**Three-axis linear module gantry for small assembly cells**

**Who needs it and why**
- Builders of assembly and test cells lower a tool into a fixture, place a part and press it home. They want a ready-made gantry to fasten to their own frame.

**What it must do**
- Payload: 5 kg.
- Pressing: withstand 1,388 N upward at the tool face, tool lowered.
- Usable travel: 200 mm front to back, 280 mm across with the tool raised, 300 mm vertically.
- Lower the tool anywhere in a strip 90 mm wide between the frame's supports, to 225 mm below their top.
- Speed: 900 mm/s front to back, 450 across, 200 vertically.
- Repeatability: ±0.1 mm.
- The tool must not sink when power fails.

**What it must fit**
- Frame: two parallel supports, 290 mm between centres, flat to 0.1 mm, open between them. The customer's M5 toe clamps, 12 mm wide and 18 mm high, hold it down.
- Tool: four M6 holes on 38 × 30 mm, two 5 H7 dowel holes 56 mm apart.
- Room, including all movement: 750 mm wide, 700 mm deep, 1,050 mm above the supports.
- Mass: at most 28 kg, for a two-person lift.

**Supply and surroundings**
- 230 V; 1,200 W rated motor output for all axes. Drives and controller stand in a separate cabinet.
- Dry indoor cell with a guard, IP20.
- Leads and other wearing items can be changed without dismantling the machine.

**Business**
- 200 a year.
- Works cost: below €5,500, without the cabinet.
- Processes and suppliers are open.

---

## What the press stroke does to a gantry

The payload is the small load. With a 6.2 kg upright (estimate) the vertical axis lifts 11.2 kg, or 110 N. Pressing puts 1,388 N on the tool, and that sizes the screw, guides and brackets.

Counting from the middle between the bases, the lowered tool can stand up to 54 mm to the right. The right base then takes (54 + 145)/290 = 69% of the reaction, 950 N. The tool also stands 103.5 mm behind the middle of the base carriages.

## Choosing the layout

| Question | Chosen | Alternative | Why it loses |
|---|---|---|---|
| Support | a base module on each support | one base, cantilevered beam | 1,388 N × 199 mm = 276 N m of roll on one rail |
| Front-to-back drive | two belts, one motor, line shaft | a motor on each side | a fourth motor and drive, against the cost aim |
| | | belt on one side only | the blocks guide over 120 mm, the bridge is 290 wide: it would tend to skew and bind |
| Cross motor | folded back beside the beam | in line | 824 mm wide; the limit is 750 |
| Vertical axis | the whole body moves | fixed body, moving carriage | the body would stay in the opening and could not pass over the supports |
| Vertical motor | in line with the screw | folded, with a belt | a broken belt would part the brake from the load |

## Three equal motors, three ratios

All axes use a 400 W motor: 1.27 N m rated, 3.8 peak, 3,000 rpm. Three make 1,200 W. Thrust is torque × 2π / travel per turn, at 87% efficiency.

| Axis | Travel per motor turn | Speed | Rated / peak thrust |
|---|---|---|---|
| X, front to back | 110 mm belt / 5 = 22 mm | 1,100 mm/s | 316 / 944 N |
| Y, across | 10 mm screw | 500 mm/s | 694 / 2,077 N |
| Z, vertical | 5 mm screw | 250 mm/s | 1,388 / 4,154 N |

A 10 mm lead on Z would halve the press force to 694 N. A 5 mm lead on Y would stop at 250 mm/s. X without its gearbox would have 189 N at peak. With about 23 kg moving, that takes 50 mm to reach 900 mm/s and 50 more to stop, half the stroke. The 5:1 gearbox sees 3.8 × 5 = 19 N m at peak and may take 22.

The Z motor has a 1.3 N m brake, because a ball screw runs back under load. Holding needs 110 N × 5 mm / 2π = 0.09 N m.

## Keeping both sides of the bridge together

Each base has an AT5 × 16 belt over 22-tooth pulleys. At peak, with the cross slide in the middle, it pulls 944/2 = 472 N, so each run is tensioned to 550 N. With the slide at the far left, the left belt takes about 84% of the thrust, 790 N. At the far right, where the Y motor also hangs, the right belt takes more, at most 944 N. The belt's maker must confirm its teeth for this, or X's peak torque be limited. Under such pulls one run can go slack; the floor of each pulley pocket, half a tooth from the belt's back, keeps it in mesh. A 12 mm shaft joins the drive pulleys, and its clamp coupling lets the two sides be phased.

With the slide in the middle, half of 19 N m twists that shaft by 9,500 × 290 / (80,000 × 2,036) = 0.017 rad. The left side lags 0.3 mm at peak acceleration, plus the give of the coupling's spider, and recovers when the torque falls. With the slide at the far left, shaft and coupling pass 16 N m and the lag is 0.5 mm. I accept this lag for the saving of a motor. Whether the clamp hubs slip stays open and is to be tested: they must be rated above 16 N m, or give way to larger ones.

Each base carriage rides on two size 15 blocks, 61 mm apart. When pressing, the worst block pulls up with 950 × (0.5 + 103.5/61) = 2.1 kN. The rail's screws are 40 mm apart, so a block can stand over a single M3 screw: 2,100 N / 5.03 mm² = 417 MPa; class 8.8 yields at 640. Its 4.5 mm of thread in the aluminium profile belongs in the press test. Peak torque would treble the load, so the Z drive must be limited to rated torque when pressing.

The bridge hits its stops with ½ × 23 × 1.1² = 14 J, about 16 J with the turning parts. Four polyurethane buffers at each end must absorb it within 9 mm, before the carriage caps meet the heads: to be tested. The limit switches trip 20 mm earlier.

## The screw modules

Beam and upright share one 90 × 45 mm extrusion, with two size 12 rails and a 16 mm ball screw. Paired angular contact bearings hold the drive end, and a floating 6000 bearing the tail. In pressing, the upright pushes up on the bearing seat, so the screw is pulled between bearing and nut and cannot buckle.

A fixed cover closes the front of each module and leaves two slots for the carriage.

The beam's nut runs close to its tail bearing. The tail block therefore has 0.25 mm of play each way, and is tightened with the carriage at that end.

## Lowering between the bases

The supports leave 290 − 54 = 236 mm between bases. The upright takes 90, clamps 24, switches 8 and margins 14, which leaves 100 mm. A home switch on Y marks this stretch. One on Z marks the height where the tool face, 70 mm above the supports, clears the bases. One of the two must be made before Y moves or Z descends.

## What 200 a year asks of the pieces

Long constant sections repay an extrusion die. Blocks do not repay casting tools, so they are milled.

| Pieces | Material | Process |
|---|---|---|
| Profiles, covers, screw carriages, chain brackets | aluminium 6063-T6 | extruded, then milled or drilled |
| Heads, end blocks, brackets, base carriages, belt clamps, adapter, housings | aluminium 6061-T6 | milled |
| Pulleys | aluminium 6061-T6 | toothed bar, turned |
| Pulley flanges | aluminium 6061-T6 | turned |
| Shafts, idler axles | steel C45 | turned or sawn, ground |
| Bearing retainers and spacers | steel C45 | turned |
| Lids, tail cover, cable shelf and arm | aluminium 5052-H32 | laser cut |
| Flags, belt pads, nut plate | mild steel S235 | laser cut |
| Caps, cable saddles | acetal | milled |
| Belt guide strips | HDPE | extruded |

Motors, gearbox, couplings, ball screws, rails, belts, bearings, switches and cable chains are bought.

## Leads that follow three axes

Y and Z leads start at a box on the left base and pass through a chain beside it. Z's continue through a second chain behind the beam, up an arm and down in a loop to the upright. The chains bend at 48 mm, 8.7 diameters of a motor lead. Each lead has a plug at both ends, or is moulded to its switch.

## Assembly and service

1. Build both bases with rails, carriages, heads and belts. Set them parallel and join their shafts.
2. Fit gearbox, X motor and switches.
3. Build beam and upright aside.
4. Screw brackets and beam to the base carriages, square the bridge, lock the coupling.
5. Join the upright by the adapter plate, then add shelf, arm, chains and leads.

The base belts' ends lock in toothed clamps under pads that slide out behind the carriage caps. A belt is changed with the bridge in place. The cross axis's endless belt comes off once its lid is open and the motor is slid inward.

## Check against the brief

| Target | Verdict |
|---|---|
| 1,388 N press | drive: met, 1,388 N × 5 mm / 2π = 1.10 N m to withstand, 1.27 rated; structure: to be tested |
| 5 kg payload | met: 110 N to lift, 1,388 N available |
| Travel 200 / 280 / 300 mm | met: 220 / 311 / 336 between limit switches; across only with a tool up to 14 mm long, missed with longer ones |
| 90 mm strip, 225 mm deep | met: 100 and 252 mm |
| Speeds | met: 1,100 / 500 / 250 mm/s |
| ±0.1 mm | to be tested; 10 arcmin in the gearbox is 0.05 mm of belt |
| Tool must not sink | holding met: brake 1.3 N m, need 0.09; sinking before the brake grips: to be tested |
| Room 750 × 700 × 1,050 mm | met: 671 × 631 × 924, buffer to buffer |
| 28 kg | 24 kg estimated; to be weighed |
| Frame and tool interfaces | met: 290 mm centres, lower slots free for clamps, tool holes as given; open: gearbox and X motor reach 6 mm below the right support's top, from 69 mm outside its middle, and the buyer must confirm that it ends short of them |
| 230 V, 1,200 W | met: 3 × 400 W, 230 V motors |
| IP20 | to be tested |
| Change of wearing items | met for leads and belts; missed for rail blocks and ball screws, whose module must be taken apart; question to the buyer, to be answered before release: would a spare module, exchanged whole, do for these? |
| €5,500 | not costed; quotes are needed before release; served by one X motor, a shared module extrusion and no casting tools |

A weak spot I accept:
- Belts and line shaft run open and rely on the cell's guard.

Two I don't accept:
- The beam is open on its carriage side, and pressing twists it about its back with 1,388 N × 100 mm = 139 N m. Measure this deflection first. The buyer must say how far the tool may give; beyond that, the beam needs a stiffer section.
- Above the bases only 14 mm of vertical travel remains below the upper limit. A long tool never clears them, and works only between them. The model that follows still has the low beam: before release, taller brackets must raise it by as much as the buyer's longest tool asks, with a longer upright to keep the depth and a longer bracket down to the chain beside the left base. The 126 mm free above and 27 mm spare below allow (126 + 27)/2 = 76 mm, so tools up to 90 mm, at a cost in mass and stiffness.

design.py (build123d, millimetres) builds the pieces and their assembly, and ends with product, the parts list, where each made piece names the folder of its shop programs. Its other words: bodies: what moves as one, the first standing still; joins: how the copies of a body hold; joints: a tree, each at 0 in the pose drawn; stops: copies that meet at the end of a range; couples: gears, screws, belts and cables; cables: drawn only; order: each copy with the way it comes from, and how far; show: about six seconds of the product at work; stands: false if it is held, hung or bolted down; mounted: what a wall, door or bench holds; carries: the load of its use; yearly: how many are made in a year; spec: the ratings, loads, sizes and flows of such a product; drives: what moves each axis; tools: tool points with their payload. Part 1 of 4:

FILE: design.py
"""Three-axis Cartesian gantry: two belt modules (X), a ball-screw beam (Y) and a ball-screw upright (Z)."""
import math

from build123d import *


# ---- Standard threads, and the holes that go with them
PITCH = {3: 0.5, 4: 0.7, 5: 0.8, 6: 1.0}
CLEARANCE = {3: 3.4, 4: 4.5, 5: 5.5, 6: 6.6}
COUNTERBORE = {3: 6.0, 4: 7.5, 5: 9.5, 6: 11.0}
CAP_HEAD = {3: (5.5, 2.5), 4: (7, 3), 5: (8.5, 4), 6: (10, 5)}  # ISO 4762: head, key
BUTTON_KEY = {3: 2, 4: 2.5, 5: 3}  # ISO 7380
COUNTERSINK_M3 = 6.72  # ISO 10642
RUN_OUT = 2.5  # pitches drilled below a blind thread
LEAD_IN, SMALL_LEAD_IN, DOWEL_SLOT = 0.5, 0.3, 2

# ---- Layout. Heights count from the underside of the base profiles.
BASE_X = 145  # each base from the middle
BEAM_Y, BEAM_Z = 246, 135  # back face and centre of the beam
BEAM_END, BEAM_LEN = 270, 555
UPRIGHT_END, UPRIGHT_LEN = 414, 570
BRIDGE_Y = 242.5  # middle of the base carriages
SLIDE_X = -5  # middle of the upright

# ---- Belt module: x across, y from the front, z up
BASE_W, BASE_H, BASE_LEN = 54, 50, 405
BASE_SLOT_Z = (13, 37)
BASE_SLOT = (6, 1.8, 8.6, 6)  # mouth, lip, width, depth: for M5 square nuts DIN 557
BASE_PORTS = [(x, z) for x in (-22, 22) for z in (5, 45)]
BASE_DOWELS = [(-14.5, 13.25), (14.5, 13.25)]
BASE_ROOM, BASE_ROOF, BASE_SEAT = 19, 43, 16  # half width, top and rail seat of the inside
BASE_MOUTH, STRIP_T, STRIP_Z = 14.5, 1.5, 46.5
RETURN_W, RETURN_Z = 34, (3, 10.5)  # hollow for the belt's lower run
HEAD_L, HEAD_H, HEAD_LID_T, AXLE_Z = 55, 54, 2, 25
HEAD_POCKET_W, HEAD_WALL, HEAD_FLOOR, HEAD_CORNER = 21, 2.5, 6, 6.5  # the floor lies half a tooth under the belt, so that it can't jump
HEAD_LID_X, HEAD_GRIP = 18.5, 45
AXLE_Y = HEAD_L / 2
AXLE_SPAN = BASE_LEN + HEAD_L
SHAFT_D = 12
HUB_W, CLIP_SLOT, HEAD_SHOULDER_D = 20.6, 1.3, 25  # HUB_W: between the two bearings
B6001, B6900, B6000, B7001 = (12, 28, 8), (10, 22, 6), (10, 26, 8), (12, 28, 8)  # bore, outside, width
HEAD_CLIP_D, SHAFT_CLIP_D, SHAFT_CLIP_SLOT = 29.4, 11.5, 1.1  # DIN 472 for 28, DIN 471 for 12
CLIP_X = HUB_W / 2 + B6001[2]
SHAFT_TAIL, SHAFT_REACH = 21, 39  # shaft beyond the pulley's middle: free end, gearbox end
KEY_L, GEAR_KEY_X = 16, 29.5
PULLEY_SEAT_D, PULLEY_SEAT_START = SHAFT_D + 0.035, -5  # u6: the press fit carries the reversing torque, and the key backs it up
IDLER_AXLE_L, TENSION_X, TENSION_WAY = 38, 14.5, 2.5
BASE_BUFFERS = [(-13.5, 37.5), (13.5, 37.5)]
BUFFER_D, BUFFER_L, STUD_L = 10, 15, 6  # four take the 16 J of the bridge at full speed in 7 of the 9 before its caps meet the heads

# ---- Belts and pulleys, AT5 x 16
BELT_PITCH, BELT_W, BELT_BACK, BELT_TOOTH, PITCH_LINE = 5, 16, 1.5, 1.2, 0.61
GROOVE_TOP, GROOVE_ROOT, GROOVE_DEEP = 3.65, 2.7, 1.25
X_TEETH, Y_TEETH, X_PULLEY_W, Y_PULLEY_W = 22, 22, 17, 18  # Y's pulleys suit the stock endless belt AT5-390
X_FLANGE, Y_FLANGE, FLANGE_T, FLANGE_PRESS = (28, 37), (30, 43), 1.5, 0.07  # seat, rim


def tip_radius(teeth):
    return round(teeth * BELT_PITCH / math.tau - PITCH_LINE, 2)


BELT_Z = AXLE_Z + tip_radius(X_TEETH)

# ---- Profile rails: width, height, hole pitch, counterbore depth; blocks: width, top, underside, length, holes across, along
RAIL15, BLOCK15 = (15, 10, 40, 4.5), (32, 16, 4, 58.8, 25, 25)  # MGN15H
RAIL12, BLOCK12 = (12, 8, 25, 4.5), (27, 13, 3, 45.4, 20, 20)  # MGN12H
BASE_RAIL_LEN, BASE_RAIL_HOLES = 403, 10
MODULE_RAIL_LEN, MODULE_RAIL_HOLES = 495, 20

# ---- Base carriage and bracket
CARRIAGE_W, CARRIAGE_L, CARRIAGE_Z = 45, 115, (51, 68)
NECK_W, TUNNEL_W, CAP_TONGUE_Z = 25, 16.6, 43.8
PLATE_Z, FOOT_Z, FOOT_SCREW_Z = BASE_SEAT + BLOCK15[1], (36, 42), 38.5
BASE_BLOCK_Y = (-30.5, 30.5)
BASE_BLOCK_HOLES = [(i * BLOCK15[4] / 2, y + j * BLOCK15[5] / 2) for y in BASE_BLOCK_Y for i in (-1, 1) for j in (-1, 1)]
PAD_L, PAD_T, PAD_PLAY = 57, 3, 0.25
PAD_Y = (-CARRIAGE_L / 4, CARRIAGE_L / 4)
TUNNEL_Z = BELT_Z + BELT_BACK + PAD_T + PAD_PLAY
CLAMP_GROOVES, CLAMP_GROOVE_W = 23, 3.7
CAP_T, CAP_SCREWS, CAP_GRIP = 6, [(-10, 62), (10, 62)], 2
BRACKET_H, BRACKET_FOOT, BRACKET_T, BRACKET_FOOT_T = 130, 62, 15, 11
RIB_W, RIB_KNEE, RIB_TOP = 10, 66, 34
BRACKET_HEEL = 15  # the foot runs on under the beam, so that it is screwed down on both sides of the back
BRACKET_CORNER, HEEL_CORNER = 6.5, 8.5  # the cutters' radii between foot and back
BRACKET_SCREWS = [(x, y) for x in (-16.5, 16.5) for y in (-52, 11)]  # on the carriage
BRACKET_DOWELS = [(-16.5, -4.5), (16.5, -4.5)]
BRACKET_SCREW_X, BRACKET_GRIP, BEAM_GRIP = 12.5, 5.5, 8
BRACKET_Y = BEAM_Y - BRIDGE_Y

# ---- Screw module: x across, y along with 0 at the profile's drive end, z from its back to its carriage face
MODULE_W, MODULE_D, MODULE_SIDE, MODULE_MOUTH = 90, 45, 42, 31
MODULE_SLOT_Z, MODULE_SLOT = 6, (3.2, 1.5, 5.8, 3.8)  # for M3 square nuts DIN 562
MODULE_LINE_Z = 35.5
NOTCH_W, NOTCH_L = 3, 8  # where the T-slots run out in the end blocks
KEY_HOLE_Y, KEY_HOLE_D = -250, 4.5  # through the lips, to the outer screws of the blocks
MODULE_FLOOR, MODULE_WALL, MODULE_SEAT, RAIL_X = 4, 2.5, 9, 28
MODULE_PORTS = [(-36.5, 6), (36.5, 6), (-38, 36), (38, 36)]
MODULE_DOWELS = [(-RAIL_X, 4.5), (RAIL_X, 4.5)]
MODULE_BUFFERS = [(-26.5, 32), (26.5, 32)]
BEAM_RAIL_START, UPRIGHT_RAIL_START = 25, 5  # from the tail end
COVER_W, COVER_T, COVER_GAP = 50, 3, 0.25
TONGUE_W, TONGUE_L, TONGUE_T, COVER_SCREW_X = 40, 9, 5.5, 12  # the cover's fixing
BEARING_BLOCK_L, TAIL_BLOCK_L, TOOL_BLOCK_L, END_GRIP = 28, 26, 24, 15
TAIL_COVER_W, TAIL_COVER_T = 44, 2
SCREW_Z, SCREW_D, Y_LEAD, Z_LEAD = 22, 16, 10, 5
BEARING_Y, LOCK_THREAD, SCREW_END, SCREW_END_D = 10, (33, 45), 66, 10
TAIL_BEARING_Y, TAIL_FLOAT, TAIL_JOURNAL, SCREW_KEY_Y = 1, 1, 12, 57
RETAINER_D, RETAINER_T, RETAINER_GAP, RETAINER_BORE, RETAINER_R = 42, 6, 0.6, 22, 17.3
RETAINER_SCREWS = [(RETAINER_R * math.cos(a), RETAINER_R * math.sin(a)) for a in (math.radians(45 + 90 * k) for k in range(4))]
SPACER_D, SPACER_L = 17, 8
HOUSING_SCREWS = [(x, z) for x in (-20, 20) for z in (-17, 17)]  # about the screw's axis
TOOL_SCREWS = [(x, SCREW_Z + z) for x in (-19, 19) for z in (-15, 15)]  # 4 x M6 on 38 x 30
TOOL_DOWELS = [(-28, SCREW_Z), (28, SCREW_Z)]  # 2 x 5 H7
LONG_POST, SHORT_POST, MODULE_BUFFER_L = 55, 10, 15  # the buffers give at least 6 before metal meets

# ---- Screw carriages: y from the centre line of the other module, the nut at +y
TABLE_W, TABLE_Z = 88, (46, 55)
WING_X = (26, 30)
BODY_TOP, LEDGE_X, LEDGE_Z = 40, 41.5, 27
BOSS_W, BOSS_L, BOSS_Z, SCREW_WAY = 42, 16, 6, 19
BODY_Z = MODULE_SEAT + BLOCK12[1]
DATUM_X, DATUM_H, DATUM_PLAY = RAIL_X - BLOCK12[0] / 2, 2, 0.5  # the blocks at -x lie against a shoulder, those at +x find their rail
# The upright's carriage has its body 30 higher on the adapter and a short tail, so that the tool face rises clear of the bases
BEAM_TABLE = {"table": (-60, 60), "screws": (-52, 52), "body": (-35, 100), "blocks": (-17, 54), "flag": 20, "far side": 1}
UPRIGHT_TABLE = {"table": (-32, 60), "screws": (-24, 52), "body": (-5, 130), "blocks": (13, 84), "flag": 13, "far side": -1}
TABLE_KINDS = [BEAM_TABLE, UPRIGHT_TABLE]
NUT_D, NUT_L, NUT_FLANGE, NUT_FLANGE_T, NUT_CIRCLE = 28, 35, 48, 10, 38  # body and bolt circle of DIN 69051 for 16, ordered with a narrow four-hole flange
NUT_SCREWS = [(i * NUT_CIRCLE / 2 * math.cos(math.radians(30)), j * NUT_CIRCLE / 2 * math.sin(math.radians(30))) for i in (-1, 1) for j in (-1, 1)]
TABLE_SCREW_X = 37
TABLE_DOWELS = [(-TABLE_SCREW_X, 31), (TABLE_SCREW_X, 31)]
TABLE_MID = sum(TABLE_Z) / 2
WIPER_T, WIPER_X = 5, (-18, 0, 18)
ADAPTER_W, ADAPTER_T, ADAPTER_GRIP = 128, 12, 5.5
ADAPTER_UNDER = MODULE_W / 2  # it ends level with the beam's underside
ADAPTER_Y = BEAM_Y + TABLE_Z[1]
UPRIGHT_Y = ADAPTER_Y + ADAPTER_T + TABLE_Z[1]
BASE_Z = UPRIGHT_LEN + TOOL_BLOCK_L - UPRIGHT_END

# ---- Motors (60 frame: spigot 50, 4 holes on 70, shaft 14 x 30 with a 5 key), gearbox and couplings
MOTOR_W, MOTOR_FLANGE_T, MOTOR_GROOVE = 60, 8, 11
MOTOR_SPIGOT, MOTOR_SPIGOT_L, MOTOR_CIRCLE, MOTOR_SHAFT_D, MOTOR_SHAFT_L = 50, 3, 70, 14, 30
MOTOR_SCREWS = [(i * MOTOR_CIRCLE / 8**0.5, j * MOTOR_CIRCLE / 8**0.5) for i in (-1, 1) for j in (-1, 1)]
SHORT_MOTOR = {"body": 114, "length": 123, "cap": 50, "collar": 3, "power": (-3, -85), "brake": (8, -61), "encoder": (0, -114)}  # sockets: across, along
LONG_MOTOR = {"body": 122, "length": 141, "cap": 57, "collar": 6, "power": (-2, -88), "brake": (13, -73), "encoder": (-5, -132)}
COLLAR_STEP, MOTOR_NICK, MOTOR_NICK_AT = 1, (1, 11, 2), (9, -100)  # the short motor's nick: twice its depth, height, width; height over the axis, along
MOTOR_KINDS = [SHORT_MOTOR, LONG_MOTOR, LONG_MOTOR]
PLUG_D, PLUG_H, ENCODER_PLUG = 14, 6, (18, 14, 8)
KEYS = {10: (3, 1.8, 1.4), 12: (4, 2.5, 1.8), 14: (5, 3, 2.3)}  # DIN 6885: width, depth in shaft, in hub
GEAR_RATIO, GEAR_L, GEAR_FLANGE, GEAR_FLANGE_T, GEAR_D, GEAR_ADAPTER_T = 5, 61, 50, 11, 46, 19
GEAR_SCREWS, GEAR_GRIP = [(i * 13, j * 20.5) for i in (-1, 1) for j in (-1, 1)], 10  # up, across; they stand outside the ring gear
MOUNT_W = 62  # square plates that take a motor
COUPLING_D, COUPLING_GAP, X_HUB_L, Z_HUB_L, X_COUPLING_X, Z_COUPLING_Y = 32, 12, 20, 13, -88, 67
CLAMP_SCREW = (4, 10.8)
NECK_SQUARE, NECK_H, COUPLING_HOUSING_H = 48, 39, 70
COUPLING_GRIP = 42

# ---- Transfer housing: origin on the screw's axis, x toward the rear, z toward the lid
TRANSFER_SPAN, TRANSFER_X, TRANSFER_H, TRANSFER_T, TRANSFER_LID_T = 140, (-180, 29), 76, 45, 3
TRANSFER_WALL, TRANSFER_FLOOR, TRANSFER_CORNER = 4, 16, 14
MOTOR_SINK, MOTOR_WAY, NUT_PLATE_T, Y_PULLEY_Z = 10, 3, 6, 31.5
TRANSFER_LID_SCREWS = [(x, y) for x in (TRANSFER_X[0] + 5, TRANSFER_X[1] - 5) for y in (-32, 32)]

# ---- Grease: a funnel nipple for each base block, and one for the nut and the four blocks of each screw carriage
GREASE_PORT_D, GREASE_THREAD, NIPPLE_H = 2, 4, 2.5
BASE_PORT_X, BASE_NIPPLE_Z = -(NECK_W + TUNNEL_W) / 4, 57
GALLERY_D, GALLERY_X, GALLERY_Z, NIPPLE_BACK = GREASE_THREAD - PITCH[GREASE_THREAD], 24.5, MODULE_LINE_Z, 24  # NIPPLE_BACK: from the nut's flange
GREASE_HOLE_D, GREASE_AT_Y = 6, 25  # the nipples stand behind their holes in the profiles with Y here and Z at 0

X_RANGE = (HEAD_L + BUFFER_L + CARRIAGE_L / 2 - BRIDGE_Y, HEAD_L + BASE_LEN - BUFFER_L - CARRIAGE_L / 2 - BRIDGE_Y)
Y_RANGE = (BEAM_END - BEAM_LEN + SHORT_POST + MODULE_BUFFER_L + BEAM_TABLE["body"][1] - SLIDE_X, BEAM_END - LONG_POST - MODULE_BUFFER_L + BEAM_TABLE["body"][0] - SLIDE_X)
Z_RANGE = (BEAM_Z + UPRIGHT_TABLE["body"][1] + LONG_POST + MODULE_BUFFER_L - UPRIGHT_END, BEAM_Z + UPRIGHT_TABLE["body"][0] - MODULE_BUFFER_L - UPRIGHT_END + UPRIGHT_LEN)

# ---- Switches, all on the far sides
SWITCH_L, SWITCH_W, SWITCH_H, SWITCH_GRIP, SWITCH_NOSE = 28, 10, 8, 4.7, 8  # SWITCH_NOSE: from its screw to where it senses
X_TRIP, TRIP, X_HOME = 20, 7, 75  # so far before the buffer; from full speed X brakes in 17, Y and Z in 3 or less
TOE_CLAMP_W = 12
GAP = BASE_X - BASE_W / 2 - TOE_CLAMP_W - TRIP - MODULE_W / 2
GAP_Y = (SWITCH_H - GAP - SLIDE_X, GAP - SLIDE_X)  # Y's home switch is made over this stretch, where the upright can go down between the bases
CLEAR_Z = BASE_Z + 70  # Z's home switch is made from here up, where the tool face passes over all that is on the bases
BASE_FLAG, BEAM_FLAG, UPRIGHT_FLAG = (30, 30, 14), (20, GAP_Y[1] - GAP_Y[0], 34), (54, 22, 8)  # across the travel, along it, between the screws
FLAG_T, FLAG_EYE, BASE_FLAG_Y, BASE_FLAG_Z = 4, 4.5, -3, 57
BASE_SLEEVE, TABLE_SLEEVE = 14, 10  # the flags pass 1.5 and 1 over their switches
BASE_DISTRIBUTOR_Y, BEAM_DISTRIBUTOR_X, UPRIGHT_DISTRIBUTOR_Z = 240, -118, 40

# ---- Wiring, which keeps out of the bases' lower T-slots
MOTOR_LEAD, THIN_LEAD, SWITCH_LEAD, BEND = 5.5, 4, 3, 3.55  # diameters, and the radius of a fixed bend in diameters
SADDLE_L, SADDLE_W, SADDLE_PITCH, SADDLE_WAY, SQUEEZE = 42, 10, 33, 24, 0.4
SADDLE_Z, LIP_Z = MODULE_SLOT_Z + SADDLE_PITCH / 2, MODULE_SLOT_Z + SADDLE_PITCH  # on a module's side; LIP_Z: the line of its tapped holes
BEAM_SADDLE_X, SHELF_SADDLE_X = (-174, 50, 115), -170
ARM_SADDLE_Z, UPRIGHT_SADDLE_Z = (275, 450), (365, 400)
BOX_L, BOX_H, BOX_PITCH, JUNCTION_Y, BOX_Y = 32, 25, 12, 252, 280
CHAIN_R, CHAIN_H, CHAIN_BAND, CHAIN_END_L, CHAIN_PITCH, CHAIN_HOLE = 48, 15, 3.5, 24, 20, 5.5  # the radius is 8.7 diameters of a motor lead
X_CHAIN_W, X_CHAIN_Z, X_CHAIN_ENDS = 47, BASE_SLOT_Z[1] + CHAIN_HOLE, (327, 325)  # it lies on its side, left of the left base; fixed and moving end
Y_CHAIN_W, Y_CHAIN_Y, Y_CHAIN_FIXED_X = 32, 394, -109  # it stands on the shelf, behind the upright
X_LINKS, Y_LINKS = 15, 16  # the bends stay clear of both ends over the whole travel
ANGLE_LEGS, ANGLE_T, ANGLE_L, ANGLE_HOLE = (50, 30), 4, 32, 18
SHELF_T, SHELF_Z, SHELF_FRONT, SHELF_END, SHELF_SCREW_Z = 6, BEAM_Z - MODULE_W / 2, 255, 70, (15, 27)  # SHELF_Z: its top
ARM_T, ARM_ROOT, ARM_PITCH, ARM_NECK, ARM_SPAN = 6, 50, 30, 23, 44

UP, DOWN, RIGHT, LEFT, REAR, FRONT = (0, 0, 1), (0, 0, -1), (1, 0, 0), (-1, 0, 0), (0, 1, 0), (0, -1, 0)
ON_PLANE = (Align.CENTER, Align.CENTER, Align.MIN)
UNDER_PLANE = (Align.CENTER, Align.CENTER, Align.MAX)


# ======== Features that many pieces share

def facing(way, x=0, y=0, z=0):
    """A place whose own z points that way."""
    return Location(Plane((x, y, z), x_dir=UP if way[0] else RIGHT, z_dir=way))


def on_top(z, points, way=UP):
    return [facing(way, x, y, z) for x, y in points]


def on_end(y, points, way):
    return [facing(way, x, y, z) for x, z in points]


def on_side(x, points, way):
    return [facing(way, x, y, z) for y, z in points]


def across(y):
    """A sketch plane for sections (x, z); an extrusion from it runs toward -y."""
    return Plane.XZ.offset(-y)


def mirrored(half):
    """A whole outline from its right half."""
    return half + [(-x, z) for x, z in reversed(half)]


def drill(places, d, depth):
    with Locations(*places):
        Hole(d / 2, depth)


def tap(places, size, depth, through=False):
    drill(places, size, depth)
    if not through:
        drill(places, size - PITCH[size], depth + RUN_OUT * PITCH[size])


def counterbore(places, size, head_depth, depth):
    drill(places, CLEARANCE[size], depth)
    drill(places, COUNTERBORE[size], head_depth)


def lead_in(places, d, size=LEAD_IN):
    with Locations(*places):
        Cone(d / 2 - size, d / 2 + size, 2 * size, align=UNDER_PLANE, mode=Mode.SUBTRACT)


def seat(places, d, depth, chamfered=LEAD_IN):
    """A reamed or bored H7 hole with its lead-in."""
    drill(places, d, depth)
    lead_in(places, d, chamfered)


def dowel_hole(places, d, depth, through=False):
    seat(places, d, depth, SMALL_LEAD_IN)
    if not through:
        drill(places, d - 0.2, depth + 0.7)


def hole_and_slot(places, d, depth, rotation=0):
    """Takes a pair of dowels: the hole locates, and the slot only keeps the piece from turning."""
    dowel_hole(places[:1], d, depth)
    with BuildSketch(Plane(places[1])) as slot:
        SlotCenterToCenter(DOWEL_SLOT, d, rotation=rotation)
    extrude(slot.sketch, amount=-depth, mode=Mode.SUBTRACT)
    with BuildSketch(Plane(places[1])) as mouth:
        SlotCenterToCenter(DOWEL_SLOT, d + 2 * SMALL_LEAD_IN, rotation=rotation)
    extrude(mouth.sketch, amount=-SMALL_LEAD_IN, taper=45, mode=Mode.SUBTRACT)


def hub_keyway(bore, z, length):
    width, _, deep = KEYS[bore]
    with Locations((0, 0, z)):
        Box(bore / 2 + deep, width, length, align=(Align.MIN, Align.CENTER, Align.MIN), mode=Mode.SUBTRACT)


def key_shape(d, z):
    """A round-ended key as it lies in a shaft along z, on the side of +x."""
    width, deep, _ = KEYS[d]
    with BuildPart() as key:
        with BuildSketch(Plane.YZ.offset(d / 2 - deep)):
            with Locations((0, z)):
                SlotOverall(KEY_L, width, rotation=90)
        extrude(amount=width)
    return key.part


def shaft_groove(z, d, root, width=SHAFT_CLIP_SLOT):
    with BuildSketch(Plane.XY.offset(z - width / 2)) as groove:
        Circle(d / 2 + 1)
        Circle(root / 2, mode=Mode.SUBTRACT)
    extrude(groove.sketch, amount=width, mode=Mode.SUBTRACT)


def t_slot(x, z, slot):
    """The corners of a T-slot in a side face at x, from below upward."""
    mouth, lip, width, depth = slot
    low = [(x, mouth / 2), (x - lip, mouth / 2), (x - lip, width / 2), (x - depth, width / 2)]
    return [(u, z - h) for u, h in low] + [(u, z + h) for u, h in reversed(low)]


def rail_holes(length, count, rail):
    """Where a rail's screws stand, from its end."""
    return [length / 2 + rail[2] * (k - (count - 1) / 2) for k in range(count)]


# ======== Belt modules

def strip_rib(play):
    """The T-shaped rib by which a guide strip sits in the profile's lip, from above downward."""
    top = [(BASE_MOUTH, 1 - play), (BASE_MOUTH + 1 + play, 1 - play), (BASE_MOUTH + 1 + play, 1.7 - play), (BASE_MOUTH + 2.5 - play, 1.7 - play)]
    return [(x, STRIP_Z + h) for x, h in top] + [(x, STRIP_Z - h) for x, h in reversed(top)]


def base_section(stock=0):
    side, web = BASE_W / 2, BASE_W / 2 - 2.5
    low, high = BASE_SLOT_Z[0] + 6, BASE_SLOT_Z[1] - 6
    with BuildSketch() as section:
        Polygon(*mirrored([(side, 0), *t_slot(side, BASE_SLOT_Z[0], BASE_SLOT), *t_slot(side, BASE_SLOT_Z[1], BASE_SLOT), (side, BASE_H),
                           (BASE_MOUTH, BASE_H), *strip_rib(0), (BASE_MOUTH, BASE_ROOF), (BASE_ROOM, BASE_ROOF), (BASE_ROOM, high), (web, high),
                           (web, low), (BASE_ROOM, low), (BASE_ROOM, BASE_SEAT - 0.5), (9, BASE_SEAT - 0.5), (9, BASE_SEAT + stock)]), align=None)
        fillet([v for v in section.vertices() if abs(v.X) == side and v.Y in (0, BASE_H)], 1)
        with Locations((0, sum(RETURN_Z) / 2)):
            RectangleRounded(RETURN_W, RETURN_Z[1] - RETURN_Z[0], 1.5, mode=Mode.SUBTRACT)
        with Locations(*BASE_PORTS):
            Circle((4 - PITCH[4]) / 2, mode=Mode.SUBTRACT)
    return section.sketch


BASE_RAIL_Y = [(BASE_LEN - BASE_RAIL_LEN) / 2 + y for y in rail_holes(BASE_RAIL_LEN, BASE_RAIL_HOLES, RAIL15)]


def make_base_profile():
    with BuildPart() as profile:
        extrude(across(BASE_LEN) * base_section(), amount=BASE_LEN, dir=FRONT)
        tap(on_top(BASE_SEAT, [(0, y) for y in BASE_RAIL_Y]), 3, BASE_SEAT - RETURN_Z[1], through=True)
        for y, way in ((0, FRONT), (BASE_LEN, REAR)):
            tap(on_end(y, BASE_PORTS, way), 4, 12, through=True)
            dowel_hole(on_end(y, BASE_DOWELS, way), 3, 5.5)
    return profile.part


def strip_section():
    inner = BASE_MOUTH - STRIP_T
    with BuildSketch() as section:
        Polygon((inner, BASE_ROOF), (BASE_MOUTH, BASE_ROOF), *reversed(strip_rib(0.15)), (BASE_MOUTH, BASE_H), (inner, BASE_H), align=None)
    return section.sketch


STRIP_LEN = BASE_LEN - 1.5  # at 40 C it grows 1.2 more than the profile


def make_guide_strip():
    with BuildPart() as strip:
        extrude(across(STRIP_LEN / 2) * strip_section(), amount=STRIP_LEN, dir=FRONT)
    return strip.part


def head_body():
    """What both pulley heads have; the outer face is at y = 0."""
    with BuildPart() as head:
        Box(BASE_W, HEAD_L, HEAD_H, align=(Align.CENTER, Align.MIN, Align.MIN))
        with BuildSketch(Plane.XY.offset(HEAD_FLOOR)):  # pulley pocket
            with Locations((0, HEAD_WALL + HEAD_L)):
                RectangleRounded(HEAD_POCKET_W, 2 * HEAD_L, HEAD_CORNER)
        extrude(amount=HEAD_H, mode=Mode.SUBTRACT)
        counterbore(on_end(0, BASE_PORTS, FRONT), 4, HEAD_L - HEAD_GRIP, HEAD_L)
        hole_and_slot(on_end(HEAD_L, BASE_DOWELS, REAR), 3, 5.5)
        tap(on_end(HEAD_L, BASE_BUFFERS, REAR), 4, STUD_L + 1.5)
        tap(on_top(HEAD_H, [(-HEAD_LID_X, AXLE_Y), (HEAD_LID_X, AXLE_Y)]), 3, 5)
    return head.part


def make_drive_head():
    """Bearings and shaft go in from the right, against a shoulder; one circlip closes the bore."""
    with BuildPart() as head:
        add(head_body())
        seat([facing(RIGHT, BASE_W / 2, AXLE_Y, AXLE_Z)], B6001[1], BASE_W / 2 + CLIP_X)
        seat([facing(LEFT, -BASE_W / 2, AXLE_Y, AXLE_Z)], HEAD_SHOULDER_D, BASE_W / 2 - CLIP_X)
        with Locations(facing(RIGHT, CLIP_X, AXLE_Y, AXLE_Z)):  # circlip groove
            Cylinder(HEAD_CLIP_D / 2, CLIP_SLOT, align=ON_PLANE, mode=Mode.SUBTRACT)
        tap(on_side(BASE_W / 2, [(AXLE_Y + y, AXLE_Z + z) for z, y in GEAR_SCREWS], RIGHT), 4, 7.2)
    return head.part


AXLE_SLOT_W = B6900[0] + 0.1
AXLE_SLOT_END = AXLE_Y - B6900[0] / 2 - TENSION_WAY
TENSION_HEAD = 4.5


def make_idler_head():
    with BuildPart() as head:
        add(head_body())
        with BuildSketch(across(HEAD_L)):  # the idler's axle slides in here
            with Locations((0, AXLE_Z)):
                SlotCenterToCenter(IDLER_AXLE_L, AXLE_SLOT_W)
        extrude(amount=HEAD_L - AXLE_SLOT_END, mode=Mode.SUBTRACT)
        counterbore(on_end(0, [(-TENSION_X, AXLE_Z), (TENSION_X, AXLE_Z)], FRONT), 4, TENSION_HEAD, AXLE_SLOT_END)
    return head.part


def make_head_lid():
    with BuildPart() as lid:
        with BuildSketch():
            RectangleRounded(BASE_W, HEAD_L, 1)
            with Locations((-HEAD_LID_X, 0), (HEAD_LID_X, 0)):
                Circle(CLEARANCE[3] / 2, mode=Mode.SUBTRACT)
        extrude(amount=HEAD_LID_T)
    return lid.part


def toothed_section(teeth):
    """AT5 pulley bar, with a groove on +x."""
    tip = tip_radius(teeth)
    flare = (GROOVE_TOP - GROOVE_ROOT) / 2
    with BuildSketch() as section:
        Circle(tip)
        with PolarLocations(tip, teeth):
            Polygon((-GROOVE_DEEP, -GROOVE_ROOT / 2), (GROOVE_DEEP, -GROOVE_TOP / 2 - flare), (GROOVE_DEEP, GROOVE_TOP / 2 + flare),
                    (-GROOVE_DEEP, GROOVE_ROOT / 2), align=None, mode=Mode.SUBTRACT)
    return section.sketch


def pulley_blank(teeth, width, flange):
    """Toothed bar with a seat for a flange at each end."""
    with BuildPart() as blank:
        extrude(toothed_section(teeth), amount=width / 2, both=True)
        Cylinder((flange[0] + FLANGE_PRESS) / 2, width + 2 * FLANGE_T)
        chamfer([e for e in blank.edges().filter_by(GeomType.CIRCLE) if abs(e.center().Z) > width / 2 + 1], SMALL_LEAD_IN)
    return blank.part


def pulley_flange(flange):
    with BuildPart() as ring:
        Cylinder(flange[1] / 2, FLANGE_T, align=ON_PLANE)
        Hole(flange[0] / 2)
    return ring.part


def make_base_pulley_flange():
    return pulley_flange(X_FLANGE)


X_PULLEY_FACE = X_PULLEY_W / 2 + FLANGE_T
HUB_D, CLIP_ROOM_D, CLIP_ROOM_Z = 17, 20, HUB_W / 2 - 1


def make_drive_pulley():
    """Its hub lies on the left bearing; the shaft is pressed in until its circlip meets the recess."""
    with BuildPart() as pulley:
        add(pulley_blank(X_TEETH, X_PULLEY_W, X_FLANGE))
        Cylinder(HUB_D / 2, HUB_W / 2, align=UNDER_PLANE)
        drill([facing(UP, z=X_PULLEY_FACE)], CLIP_ROOM_D, X_PULLEY_FACE - CLIP_ROOM_Z)
        seat([facing(UP, z=CLIP_ROOM_Z)], SHAFT_D, HUB_W)
        hub_keyway(SHAFT_D, -HUB_W / 2, HUB_W)
    return pulley.part


IDLER_RIB_D, IDLER_SEAT = 19.5, B6900[1] - 0.012  # N7: the outer rings turn with the pulley
IDLER_SHIM_Z = HEAD_POCKET_W / 2 - 1.1
IDLER_SEAT_L = X_PULLEY_FACE - IDLER_SHIM_Z + B6900[2]


def make_idler_pulley():
    with BuildPart() as pulley:
        add(pulley_blank(X_TEETH, X_PULLEY_W, X_FLANGE))
        Hole(IDLER_RIB_D / 2)
        seat([facing(UP, z=X_PULLEY_FACE), facing(DOWN, z=-X_PULLEY_FACE)], IDLER_SEAT, IDLER_SEAT_L)
    return pulley.part


IDLER_AXLE_D = B6900[0] - 0.01


def make_idler_axle():
    with BuildPart() as axle:
        Cylinder(IDLER_AXLE_D / 2, IDLER_AXLE_L)
        chamfer(axle.edges().filter_by(GeomType.CIRCLE), LEAD_IN)
        tap(on_end(B6900[0] / 2, [(0, -TENSION_X), (0, TENSION_X)], REAR), 4, B6900[0], through=True)
    return axle.part


SHAFT_CLIP_Z = HUB_W / 2 - SHAFT_CLIP_SLOT / 2
SHAFT_STEPS = (-CLIP_X - LEAD_IN, PULLEY_SEAT_START, SHAFT_CLIP_Z)
STUB_SHAFT_Z = (-SHAFT_TAIL, BASE_X + X_COUPLING_X - COUPLING_GAP / 2)
CONNECTING_SHAFT_Z = (X_COUPLING_X + COUPLING_GAP / 2 - BASE_X, SHAFT_REACH)
FREE_SHAFT_D = SHAFT_D - 0.03  # this length slides through the pulley and the left bearing


def pulley_shaft(ends, keys, tail_d=SHAFT_D):
    """Along z, from the middle of its pulley. Its circlip is the shoulder for the pulley and for the right bearing."""
    steps = (ends[0], *SHAFT_STEPS, ends[1])
    with BuildPart() as shaft:
        for d, start, end in zip((tail_d, SHAFT_D, PULLEY_SEAT_D, SHAFT_D), steps, steps[1:]):
            with Locations((0, 0, start)):
                Cylinder(d / 2, end - start, align=ON_PLANE)
        rims = shaft.edges().filter_by(GeomType.CIRCLE).sort_by(Axis.Z)
        chamfer([rims[0], rims[-1]], LEAD_IN)
        shaft_groove(SHAFT_CLIP_Z, SHAFT_D, SHAFT_CLIP_D)
        for z in keys:
            add(key_shape(SHAFT_D, z), mode=Mode.SUBTRACT)
    return shaft.part


def make_stub_shaft():
    return pulley_shaft(STUB_SHAFT_Z, [0])


def make_connecting_shaft():
    return pulley_shaft(CONNECTING_SHAFT_Z, [0, GEAR_KEY_X], FREE_SHAFT_D)


BASE_FLAG_HOLES = [(BASE_FLAG_Y + k * BASE_FLAG[2] / 2, BASE_FLAG_Z) for k in (-1, 1)]
BASE_NIPPLES = on_side(-CARRIAGE_W / 2, [(y, BASE_NIPPLE_Z) for y in BASE_BLOCK_Y], LEFT)
BASE_GREASE_PORTS = [(BASE_PORT_X, y) for y in BASE_BLOCK_Y]


def make_base_carriage():
    foot, neck, top = BLOCK15[0] / 2, NECK_W / 2, CARRIAGE_Z[1]
    with BuildPart() as carriage:
        with BuildSketch(across(0)):
            Polygon(*mirrored([(TUNNEL_W / 2, TUNNEL_Z), (TUNNEL_W / 2, FOOT_Z[0]), (foot, FOOT_Z[0]), (foot, FOOT_Z[1]), (neck, FOOT_Z[1]),
                               (neck, CARRIAGE_Z[0]), (CARRIAGE_W / 2, CARRIAGE_Z[0]), (CARRIAGE_W / 2, top)]), align=None)
        extrude(amount=CARRIAGE_L / 2, both=True)
        counterbore(on_top(top, BASE_BLOCK_HOLES), 3, top - FOOT_SCREW_Z, top - FOOT_Z[0])
        tap(on_top(top, BRACKET_SCREWS), 5, 12)
        dowel_hole(on_top(top, BRACKET_DOWELS), 4, 6)
        for way in (FRONT, REAR):
            tap(on_end(way[1] * CARRIAGE_L / 2, CAP_SCREWS, way), 3, 7)
        tap(on_side(-CARRIAGE_W / 2, BASE_FLAG_HOLES, LEFT), 3, 8)
        tap(BASE_NIPPLES, GREASE_THREAD, 11.5)
        drill(on_top(FOOT_Z[0], BASE_GREASE_PORTS, DOWN), GREASE_PORT_D, BASE_NIPPLE_Z - FOOT_Z[0])
    return carriage.part


def make_belt_clamp():
    """Lies between the blocks and the carriage; both ends of the belt lock in its teeth."""
    with BuildPart() as clamp:
        with BuildSketch(across(0)):
            Polygon(*mirrored([(BLOCK15[0] / 2, PLATE_Z), (BLOCK15[0] / 2, FOOT_Z[0]), (BELT_W / 2 + 0.2, FOOT_Z[0]), (BELT_W / 2 + 0.2, BELT_Z)]), align=None)
        extrude(amount=CARRIAGE_L / 2, both=True)
        with BuildSketch(Plane.XY.offset(BELT_Z - GROOVE_DEEP)):
            with GridLocations(0, BELT_PITCH, 1, CLAMP_GROOVES):
                Rectangle(BLOCK15[0], CLAMP_GROOVE_W)
        extrude(amount=GROOVE_DEEP, mode=Mode.SUBTRACT)
        drill(on_top(FOOT_Z[0], BASE_BLOCK_HOLES), CLEARANCE[3], FOOT_Z[0] - PLATE_Z)
        drill(on_top(FOOT_Z[0], BASE_GREASE_PORTS), GREASE_PORT_D, FOOT_Z[0] - PLATE_Z)
    return clamp.part


def make_belt_pad():
    """Slides in over the belt's back, so that its teeth can't leave the clamp's. With both caps off, one pad pushes the other out."""
    with BuildPart() as pad:
        with BuildSketch():
            RectangleRounded(BELT_W, PAD_L, 4)
        extrude(amount=PAD_T)
    return pad.part


def make_carriage_cap():
    """Closes the carriage's end; its tongue keeps the belt pad in. It lies on z = 0, and y is the height."""
    with BuildPart() as cap:
        with BuildSketch() as outline:
            Polygon(*mirrored([(NECK_W / 2, CAP_TONGUE_Z), (NECK_W / 2, CARRIAGE_Z[0]), (CARRIAGE_W / 2, CARRIAGE_Z[0]), (CARRIAGE_W / 2, CARRIAGE_Z[1])]), align=None)
            fillet([v for v in outline.vertices() if abs(v.X) == NECK_W / 2 and v.Y == CARRIAGE_Z[0]], 1.5)
        extrude(amount=CAP_T)
        counterbore(on_top(CAP_T, CAP_SCREWS), 3, CAP_T - CAP_GRIP, CAP_T)
    return cap.part


BEAM_SCREWS = [(x, BEAM_Z + z) for x in (-BRACKET_SCREW_X, BRACKET_SCREW_X) for z in (-RAIL_X, RAIL_X)]
BEAM_DOWEL = (0, BEAM_Z - RAIL_X)


def make_bracket():
    """In the coordinates of its carriage."""
    back, sole = BRACKET_Y, CARRIAGE_Z[1]
    with BuildPart() as bracket:
        with BuildSketch(Plane.YZ) as angle:
            with Locations((back, sole)):
                Polygon((BRACKET_HEEL, 0), (BRACKET_HEEL, BRACKET_FOOT_T), (0, BRACKET_FOOT_T), (0, BRACKET_H), (-BRACKET_T, BRACKET_H),
                        (-BRACKET_T, BRACKET_FOOT_T), (-BRACKET_FOOT, BRACKET_FOOT_T), (-BRACKET_FOOT, 0), align=None)
            for y, radius in ((back - BRACKET_T, BRACKET_CORNER), (back, HEEL_CORNER)):
                fillet(angle.vertices().sort_by_distance((y, sole + BRACKET_FOOT_T, 0))[0], radius)
        extrude(amount=CARRIAGE_W / 2, both=True)
        with BuildSketch(Plane.YZ):  # rib
            with Locations((back, sole)):
                Polygon((0, 0), (0, BRACKET_H), (-RIB_TOP, BRACKET_H), (-BRACKET_FOOT, RIB_KNEE), (-BRACKET_FOOT, 0), align=None)
        extrude(amount=RIB_W / 2, both=True)
        counterbore(on_top(sole + BRACKET_H, BRACKET_SCREWS), 5, BRACKET_H - BRACKET_GRIP, BRACKET_H)
        hole_and_slot(on_top(sole, BRACKET_DOWELS, DOWN), 4, 6.5)
        counterbore(on_end(back - BRACKET_T, BEAM_SCREWS, FRONT), 6, BRACKET_T - BEAM_GRIP, BRACKET_T)
        dowel_hole(on_end(back, [BEAM_DOWEL], REAR), 4, 6)
    return bracket.part


# ======== Screw modules

def module_section(stock=0):
    side, wall, rail = MODULE_W / 2, MODULE_W / 2 - MODULE_WALL, RAIL12[0] / 2
    with BuildSketch() as section:
        Polygon(*mirrored([(side, 0), *t_slot(side, MODULE_SLOT_Z, MODULE_SLOT),
                           (side, MODULE_LINE_Z - 0.7), (side - 0.7, MODULE_LINE_Z), (side, MODULE_LINE_Z + 0.7),
                           (side, MODULE_SIDE), (MODULE_MOUTH, MODULE_D), (MODULE_MOUTH, 41.5), (33, 40), (33, 31), (wall, 31), (wall, 11),
                           (RAIL_X + rail + stock / 3, 11), (RAIL_X + rail + stock / 3, MODULE_SEAT + stock), (RAIL_X - rail, MODULE_SEAT + stock), (RAIL_X - rail, MODULE_FLOOR)]), align=None)
        fillet([v for v in section.vertices() if abs(v.X) == side and v.Y in (0, MODULE_SIDE)], 1)
        with Locations(*MODULE_PORTS):
            Circle((5 - PITCH[5]) / 2, mode=Mode.SUBTRACT)
    return section.sketch


def module_rail_holes(length, start):
    return [(x, start - length + y) for x in (-RAIL_X, RAIL_X) for y in rail_holes(MODULE_RAIL_LEN, MODULE_RAIL_HOLES, RAIL12)]


def module_profile(length, rail_start, grease_y):
    with BuildPart() as profile:
        extrude(across(0) * module_section(), amount=length, dir=FRONT)
        tap(on_top(MODULE_SEAT, module_rail_holes(length, rail_start)), 3, 5.5)
        for y, way in ((-length, FRONT), (0, REAR)):
            tap(on_end(y, MODULE_PORTS, way), 5, 12, through=True)
            dowel_hole(on_end(y, MODULE_DOWELS, way), 4, 6)
        drill(on_top(MODULE_D, [(k * (RAIL_X + BLOCK12[4] / 2), KEY_HOLE_Y) for k in (-1, 1)]), KEY_HOLE_D, MODULE_D - LEDGE_Z)
        drill([facing(LEFT, -MODULE_W / 2, grease_y, GALLERY_Z)], GREASE_HOLE_D, MODULE_W / 2 - WING_X[1])
    return profile.part


def trip_points(flag, width, travels, way=1):
    """The low limit, home and high limit switch of a flag that stands at flag and moves that way: where each one's screw is, and which way its nose points."""
    return [(flag + way * (travel + nose * (width / 2 - SWITCH_NOSE)), way * nose) for travel, nose in zip(travels, (-1, 1, 1))]


X_LIMITS, Y_LIMITS, Z_LIMITS = ((low + trip, high - trip) for (low, high), trip in ((X_RANGE, X_TRIP), (Y_RANGE, TRIP), (Z_RANGE, TRIP)))
BASE_TRIPS = trip_points(BRIDGE_Y + BASE_FLAG_Y, BASE_FLAG[1], (X_LIMITS[0], X_RANGE[1] - X_HOME, X_LIMITS[1]))
BEAM_TRIPS = trip_points(SLIDE_X - BEAM_TABLE["flag"] - BEAM_END, BEAM_FLAG[1], (Y_LIMITS[0], GAP_Y[0], Y_LIMITS[1]))
UPRIGHT_TRIPS = trip_points(BEAM_Z + UPRIGHT_TABLE["flag"] - UPRIGHT_END, UPRIGHT_FLAG[1], (Z_LIMITS[0], CLEAR_Z, Z_LIMITS[1]), -1)


def nipple_y(kind):
    return kind["body"][1] - NIPPLE_BACK


def make_beam_profile():
    with BuildPart() as profile:
        add(module_profile(BEAM_LEN, BEAM_RAIL_START, SLIDE_X + GREASE_AT_Y - nipple_y(BEAM_TABLE) - BEAM_END))
        for base in (-BASE_X, BASE_X):
            tap(on_top(0, [(z - BEAM_Z, base + x - BEAM_END) for x, z in BEAM_SCREWS], DOWN), 6, MODULE_SEAT, through=True)
            dowel_hole(on_top(0, [(BEAM_DOWEL[1] - BEAM_Z, base - BEAM_END)], DOWN), 4, MODULE_SEAT, through=True)
        holes = [*[x - BEAM_END for x in (*BEAM_SADDLE_X, BEAM_DISTRIBUTOR_X)], *[y for y, _ in BEAM_TRIPS]]
        tap(on_side(-MODULE_W / 2, [(y, LIP_Z) for y in holes], LEFT), 3, 4.1)
    return profile.part


def make_upright_profile():
    with BuildPart() as profile:
        add(module_profile(UPRIGHT_LEN, UPRIGHT_RAIL_START, BEAM_Z + nipple_y(UPRIGHT_TABLE) - UPRIGHT_END))
        tap(on_top(0, [(k * SADDLE_PITCH / 2, z - UPRIGHT_END) for z in UPRIGHT_SADDLE_Z for k in (-1, 1)], DOWN), 3, MODULE_FLOOR, through=True)
        tap([facing(LEFT, -MODULE_W / 2, UPRIGHT_TRIPS[1][0], LIP_Z)], 3, 4.1)  # the home switch has a fixed place
    return profile.part


def cover_section():
    side, under = COVER_W / 2, MODULE_D - COVER_T
    with BuildSketch() as section:
        Polygon(*mirrored([(side - 3, under), (side - 3, under - 1), (side, under - 1), (side, MODULE_D)]), align=None)
        fillet(section.vertices().group_by(Axis.Y)[-1], 1)
    return section.sketch


def cover_screws(length):
    return [(x, y) for y in (-TONGUE_L / 2 - 0.5, TONGUE_L / 2 + 0.5 - length) for x in (-COVER_SCREW_X, COVER_SCREW_X)]


def module_cover(length):
    with BuildPart() as cover:
        extrude(across(-COVER_GAP) * cover_section(), amount=length - 2 * COVER_GAP, dir=FRONT)
        with Locations(*on_top(MODULE_D, cover_screws(length))):
            CounterSinkHole(CLEARANCE[3] / 2, COUNTERSINK_M3 / 2, COVER_T, 90)
    return cover.part


def make_beam_cover():
    return module_cover(BEAM_LEN)


def make_upright_cover():
    return module_cover(UPRIGHT_LEN)


def end_block(length, adjustable=False):
    """What all end blocks have; the face that meets the profile is at y = 0, the outer one at +y."""
    under = MODULE_D - COVER_T
    with BuildPart() as block:
        with BuildSketch(across(length)) as outline:
            Polygon(*mirrored([(MODULE_W / 2, 0), (MODULE_W / 2, MODULE_SIDE), (MODULE_MOUTH, MODULE_D)]), align=None)
            fillet([v for v in outline.vertices() if abs(v.X) == MODULE_W / 2], 1)
        extrude(amount=length, dir=FRONT)
        with BuildSketch(across(0)):  # tongue under the cover
            with Locations((0, under - TONGUE_T / 2)):
                Rectangle(TONGUE_W, TONGUE_T)
        extrude(amount=TONGUE_L)
        with BuildSketch(across(NOTCH_L)):
            with Locations((-MODULE_W / 2, MODULE_SLOT_Z), (MODULE_W / 2, MODULE_SLOT_Z)):
                SlotCenterToCenter(NOTCH_W, NOTCH_W)
        extrude(amount=NOTCH_L, mode=Mode.SUBTRACT)
        tap(on_top(under, cover_screws(0)[:2]), 3, TONGUE_T, through=True)
        counterbore(on_end(length, MODULE_PORTS, REAR), 5, length - END_GRIP, length)
        dowels, deep = on_end(0, MODULE_DOWELS, FRONT), 6.5
        if adjustable:  # the dowels only guide it on
            drill(dowels, CLEARANCE[4], deep)
            lead_in(dowels, CLEARANCE[4], SMALL_LEAD_IN)
        else:
            hole_and_slot(dowels, 4, deep)
        tap(on_end(0, MODULE_BUFFERS, FRONT), 4, STUD_L + 1.5)
    return block.part


def about_screw(points):
    return [(x, SCREW_Z + z) for x, z in points]


def make_bearing_block():
    face = facing(REAR, 0, BEARING_BLOCK_L, SCREW_Z)
    with BuildPart() as block:
        add(end_block(BEARING_BLOCK_L))
        drill([face], RETAINER_BORE, BEARING_BLOCK_L)
        seat([face], B7001[1], BEARING_BLOCK_L - BEARING_Y)
        tap(on_end(BEARING_BLOCK_L, about_screw(RETAINER_SCREWS), REAR), 3, 7)
        tap(on_end(BEARING_BLOCK_L, about_screw(HOUSING_SCREWS), REAR), 4, 10)
    return block.part


def make_tail_block():
    """The beam's nut runs close up to its bearing, so it has play on its dowels and is set to the ball screw."""
    with BuildPart() as block:
        add(end_block(TAIL_BLOCK_L, adjustable=True))
        seat([facing(FRONT, 0, 0, SCREW_Z)], B6000[1], TAIL_BLOCK_L)
        tap(on_end(TAIL_BLOCK_L, about_screw(RETAINER_SCREWS), REAR), 3, 7)
        tap(on_side(MODULE_W / 2, [(TAIL_BLOCK_L / 2, z) for z in SHELF_SCREW_Z], RIGHT), 5, 11.5)  # for the cable shelf
    return block.part


def make_tool_block():
    with BuildPart() as block:
        add(end_block(TOOL_BLOCK_L))
        seat([facing(FRONT, 0, 0, SCREW_Z)], B6000[1], TAIL_BEARING_Y + B6000[2] + TAIL_FLOAT)
        drill([facing(FRONT, 0, 0, SCREW_Z)], RETAINER_BORE, TAIL_JOURNAL + 2)
        tap(on_end(TOOL_BLOCK_L, TOOL_SCREWS, REAR), 6, 12)
        dowel_hole(on_end(TOOL_BLOCK_L, TOOL_DOWELS, REAR), 5, 8)
    return block.part


def make_tail_cover():
    with BuildPart() as cover:
        with BuildSketch():
            RectangleRounded(TAIL_COVER_W, TAIL_COVER_W, 2)
            with Locations(*RETAINER_SCREWS):
                Circle(CLEARANCE[3] / 2, mode=Mode.SUBTRACT)
        extrude(amount=TAIL_COVER_T)
    return cover.part


RETAINER_NOSE = BEARING_BLOCK_L - BEARING_Y - 2 * B7001[2] + RETAINER_GAP
PILOT_PLAY = 0.04


def make_bearing_retainer():
    """Its nose clamps the outer rings; its rim is the pilot for the housing above."""
    with BuildPart() as retainer:
        Cylinder((B7001[1] - PILOT_PLAY) / 2, RETAINER_NOSE, align=UNDER_PLANE)
        Cylinder((RETAINER_D - PILOT_PLAY) / 2, RETAINER_T, align=ON_PLANE)
        rims = retainer.edges().filter_by(GeomType.CIRCLE).sort_by(Axis.Z)
        chamfer([rims[0], rims[-1]], LEAD_IN)
        Hole(RETAINER_BORE / 2 + 0.5)
        drill(on_top(RETAINER_T, RETAINER_SCREWS), CLEARANCE[3], RETAINER_T)
    return retainer.part


SPACER_BORE = B7001[0] + 0.1


def make_bearing_spacer():
    with BuildPart() as spacer:
        Cylinder(SPACER_D / 2, SPACER_L, align=ON_PLANE)
        Hole(SPACER_BORE / 2)
    return spacer.part


GALLERIES = [(-GALLERY_X, GALLERY_Z), (GALLERY_X, GALLERY_Z)]


def carriage_section(stock=0):
    with BuildSketch() as section:
        Polygon(*mirrored([(BOSS_W / 2, BOSS_Z), (BOSS_W / 2, BODY_Z - stock), (LEDGE_X, BODY_Z - stock), (LEDGE_X, LEDGE_Z), (WING_X[1], LEDGE_Z),
                           (WING_X[1], TABLE_Z[0]), (TABLE_W / 2, TABLE_Z[0]), (TABLE_W / 2, TABLE_Z[1] + stock)]), align=None)
        with Locations((0, (BODY_TOP + TABLE_Z[0]) / 2)):  # the cover runs through here
            Rectangle(2 * WING_X[0], TABLE_Z[0] - BODY_TOP, mode=Mode.SUBTRACT)
        with Locations((0, SCREW_Z)):
            Circle(SCREW_WAY / 2, mode=Mode.SUBTRACT)
        with Locations(*GALLERIES):  # grease galleries
            Circle(GALLERY_D / 2, mode=Mode.SUBTRACT)
    return section.sketch


NUT_SEAT = NUT_L + 1


def block_screws(kind):
    return [(x + i * BLOCK12[4] / 2, y + j * BLOCK12[5] / 2) for x in (-RAIL_X, RAIL_X) for y in kind["blocks"] for i in (-1, 1) for j in (-1, 1)]

def table_screws(kind):
    return [(x, y) for x in (-TABLE_SCREW_X, TABLE_SCREW_X) for y in kind["screws"]]


def datum_end(kind):
    return kind["body"][1] - NUT_SEAT - 2


def grease_mouths(kind):
    """The nipple's place, then those of the plugs."""
    sides = [facing((k, 0, 0), k * WING_X[1], nipple_y(kind), GALLERY_Z) for k in (kind["far side"], -kind["far side"])]
    return sides + on_end(kind["body"][0], GALLERIES, FRONT) + on_end(kind["body"][1], GALLERIES, REAR)


def table_carriage(kind, flag):
    (tail, front), (heel, nose), top, side = kind["table"], kind["body"], TABLE_Z[1], kind["far side"]
    with BuildPart() as carriage:
        extrude(across(nose) * carriage_section(), amount=nose - tail, dir=FRONT)
        with BuildSketch(Plane.YZ):  # side view: table, body, the band between the blocks, and nut boss
            Polygon((tail, top), (tail, TABLE_Z[0]), (heel, TABLE_Z[0]), (heel, BODY_Z - DATUM_H), (datum_end(kind), BODY_Z - DATUM_H), (datum_end(kind), BODY_Z),
                    (nose - BOSS_L, BODY_Z), (nose - BOSS_L, BOSS_Z), (nose, BOSS_Z), (nose, BODY_TOP), (front, BODY_TOP), (front, top), align=None)
        extrude(amount=TABLE_W, both=True, mode=Mode.INTERSECT)
        with BuildSketch(across(datum_end(kind))):  # block seats
            with Locations((-RAIL_X, BODY_Z), (RAIL_X - DATUM_PLAY, BODY_Z)):
                Rectangle(BLOCK12[0], DATUM_H, align=(Align.CENTER, Align.MAX))
        extrude(amount=datum_end(kind) - heel, mode=Mode.SUBTRACT)
        seat([facing(REAR, 0, nose, SCREW_Z)], NUT_D, NUT_SEAT)
        tap(on_end(nose, about_screw(NUT_SCREWS), REAR), 5, 11.5)
        counterbore(on_top(top, block_screws(kind)), 3, top - LEDGE_Z, top - BODY_Z)
        tap(on_top(top, table_screws(kind)), 6, top - TABLE_Z[0], through=True)
        dowel_hole(on_top(top, TABLE_DOWELS), 5, 6)
        for y, way in ((tail, FRONT), (front, REAR)):
            tap(on_end(y, [(x, TABLE_MID) for x in WIPER_X], way), 3, 7)
        tap(on_side(side * TABLE_W / 2, [(kind["flag"] + k * flag[2] / 2, TABLE_MID) for k in (-1, 1)], (side, 0, 0)), 3, 7)
        # The cross hole joins both galleries and passes over the nut's port
        tap(grease_mouths(kind), GREASE_THREAD, WING_X[1] - GALLERY_X, through=True)
        drill(grease_mouths(kind)[:1], GALLERY_D, 2 * WING_X[1])
        drill(on_top(BODY_Z, [(x, y) for x, _ in GALLERIES for y in kind["blocks"]], DOWN), GREASE_PORT_D, GALLERY_Z - BODY_Z)
    return carriage.part


def make_screw_carriage():
    return table_carriage(BEAM_TABLE, BEAM_FLAG)


def make_upright_carriage():
    return table_carriage(UPRIGHT_TABLE, UPRIGHT_FLAG)


def make_wiper_cap():
    """Closes the table's end, and runs close over the cover to push chips off it. It lies on z = 0, and y is the height."""
    with BuildPart() as cap:
        with BuildSketch():
            with Locations((0, TABLE_Z[1])):
                RectangleRounded(TABLE_W, TABLE_Z[1] - MODULE_D - 0.4, 1, align=(Align.CENTER, Align.MAX))
        extrude(amount=WIPER_T)
        counterbore(on_top(WIPER_T, [(x, TABLE_MID) for x in WIPER_X]), 3, WIPER_T - CAP_GRIP, WIPER_T)
    return cap.part


CROSS_SCREWS = [(-y, x) for x, y in table_screws(BEAM_TABLE)]
CROSS_DOWELS = [(-y, x) for x, y in TABLE_DOWELS]
ARM_SCREWS = [(ADAPTER_T / 2, k * ARM_PITCH / 2) for k in (-1, 1)]


def make_adapter_plate():
    """Joins the two carriages crosswise; the beam's side is y = 0."""
    with BuildPart() as plate:
        with BuildSketch(across(ADAPTER_T)):
            with Locations((0, -ADAPTER_UNDER)):
                RectangleRounded(ADAPTER_W, ADAPTER_UNDER + ADAPTER_W / 2, 1, align=(Align.CENTER, Align.MIN))
        extrude(amount=ADAPTER_T)
        counterbore(on_end(0, table_screws(UPRIGHT_TABLE), FRONT), 6, ADAPTER_T - ADAPTER_GRIP, ADAPTER_T)
        counterbore(on_end(ADAPTER_T, CROSS_SCREWS, REAR), 6, ADAPTER_T - ADAPTER_GRIP, ADAPTER_T)
        hole_and_slot(on_end(ADAPTER_T, TABLE_DOWELS, REAR), 5, 6.5)
        hole_and_slot(on_end(0, CROSS_DOWELS, FRONT), 5, 6.5, rotation=90)
        tap(on_side(-ADAPTER_W / 2, ARM_SCREWS, LEFT), 4, 11.5)
    return plate.part


# ======== Drive trains

TRANSFER_MID, TRANSFER_L = sum(TRANSFER_X) / 2, TRANSFER_X[1] - TRANSFER_X[0]
TRANSFER_SCREWS = [(z, x) for x, z in HOUSING_SCREWS]
ACCESS_HOLES = on_end(-TRANSFER_H / 2, [(-TRANSFER_SPAN, Y_PULLEY_Z), (0, Y_PULLEY_Z)], FRONT)  # underneath, for the key of the pulleys' set screws while the belt is off
JACK_SCREW = facing(LEFT, TRANSFER_X[0], 0, TRANSFER_FLOOR + NUT_PLATE_T / 2)  # draws the nut plate, and the motor with it, against the belt


def make_transfer_housing():
    with BuildPart() as housing:
        with BuildSketch():
            with Locations((TRANSFER_MID, 0)):
                RectangleRounded(TRANSFER_L, TRANSFER_H, 1.5)
        extrude(amount=TRANSFER_T)
        with BuildSketch(Plane.XY.offset(TRANSFER_FLOOR)):  # belt room
            with Locations((TRANSFER_MID, 0)):
                RectangleRounded(TRANSFER_L - 2 * TRANSFER_WALL, TRANSFER_H - 2 * TRANSFER_WALL, TRANSFER_CORNER)
        extrude(amount=TRANSFER_T, mode=Mode.SUBTRACT)
        with BuildSketch():  # the motor's flange slides in this recess to tension the belt
            with Locations((-TRANSFER_SPAN, 0)):
                RectangleRounded(MOTOR_W + 1 + 2 * MOTOR_WAY, MOTOR_W + 1, 6.5)
        extrude(amount=MOTOR_SINK, mode=Mode.SUBTRACT)
        with BuildSketch():  # slots for its spigot and screws
            with Locations((-TRANSFER_SPAN, 0)):
                SlotCenterToCenter(2 * MOTOR_WAY, MOTOR_SPIGOT + 0.1)
                with Locations(*MOTOR_SCREWS):
                    SlotCenterToCenter(2 * MOTOR_WAY - 1, CLEARANCE[5])
        extrude(amount=TRANSFER_FLOOR, mode=Mode.SUBTRACT)
        seat([facing(DOWN)], RETAINER_D, TRANSFER_FLOOR)
        drill(on_top(TRANSFER_FLOOR, TRANSFER_SCREWS), CLEARANCE[4], TRANSFER_FLOOR)
        tap(on_top(TRANSFER_T, TRANSFER_LID_SCREWS), 3, 6.5)
        tap(ACCESS_HOLES, 3, TRANSFER_WALL, through=True)
        with Locations(JACK_SCREW):
            CounterSinkHole(CLEARANCE[3] / 2, COUNTERSINK_M3 / 2, TRANSFER_WALL, 90)
    return housing.part


def make_transfer_lid():
    with BuildPart() as lid:
        with BuildSketch():
            with Locations((TRANSFER_MID, 0)):
                RectangleRounded(TRANSFER_L, TRANSFER_H, 1.5)
            with Locations(*TRANSFER_LID_SCREWS):
                Circle(CLEARANCE[3] / 2, mode=Mode.SUBTRACT)
        extrude(amount=TRANSFER_LID_T)
    return lid.part
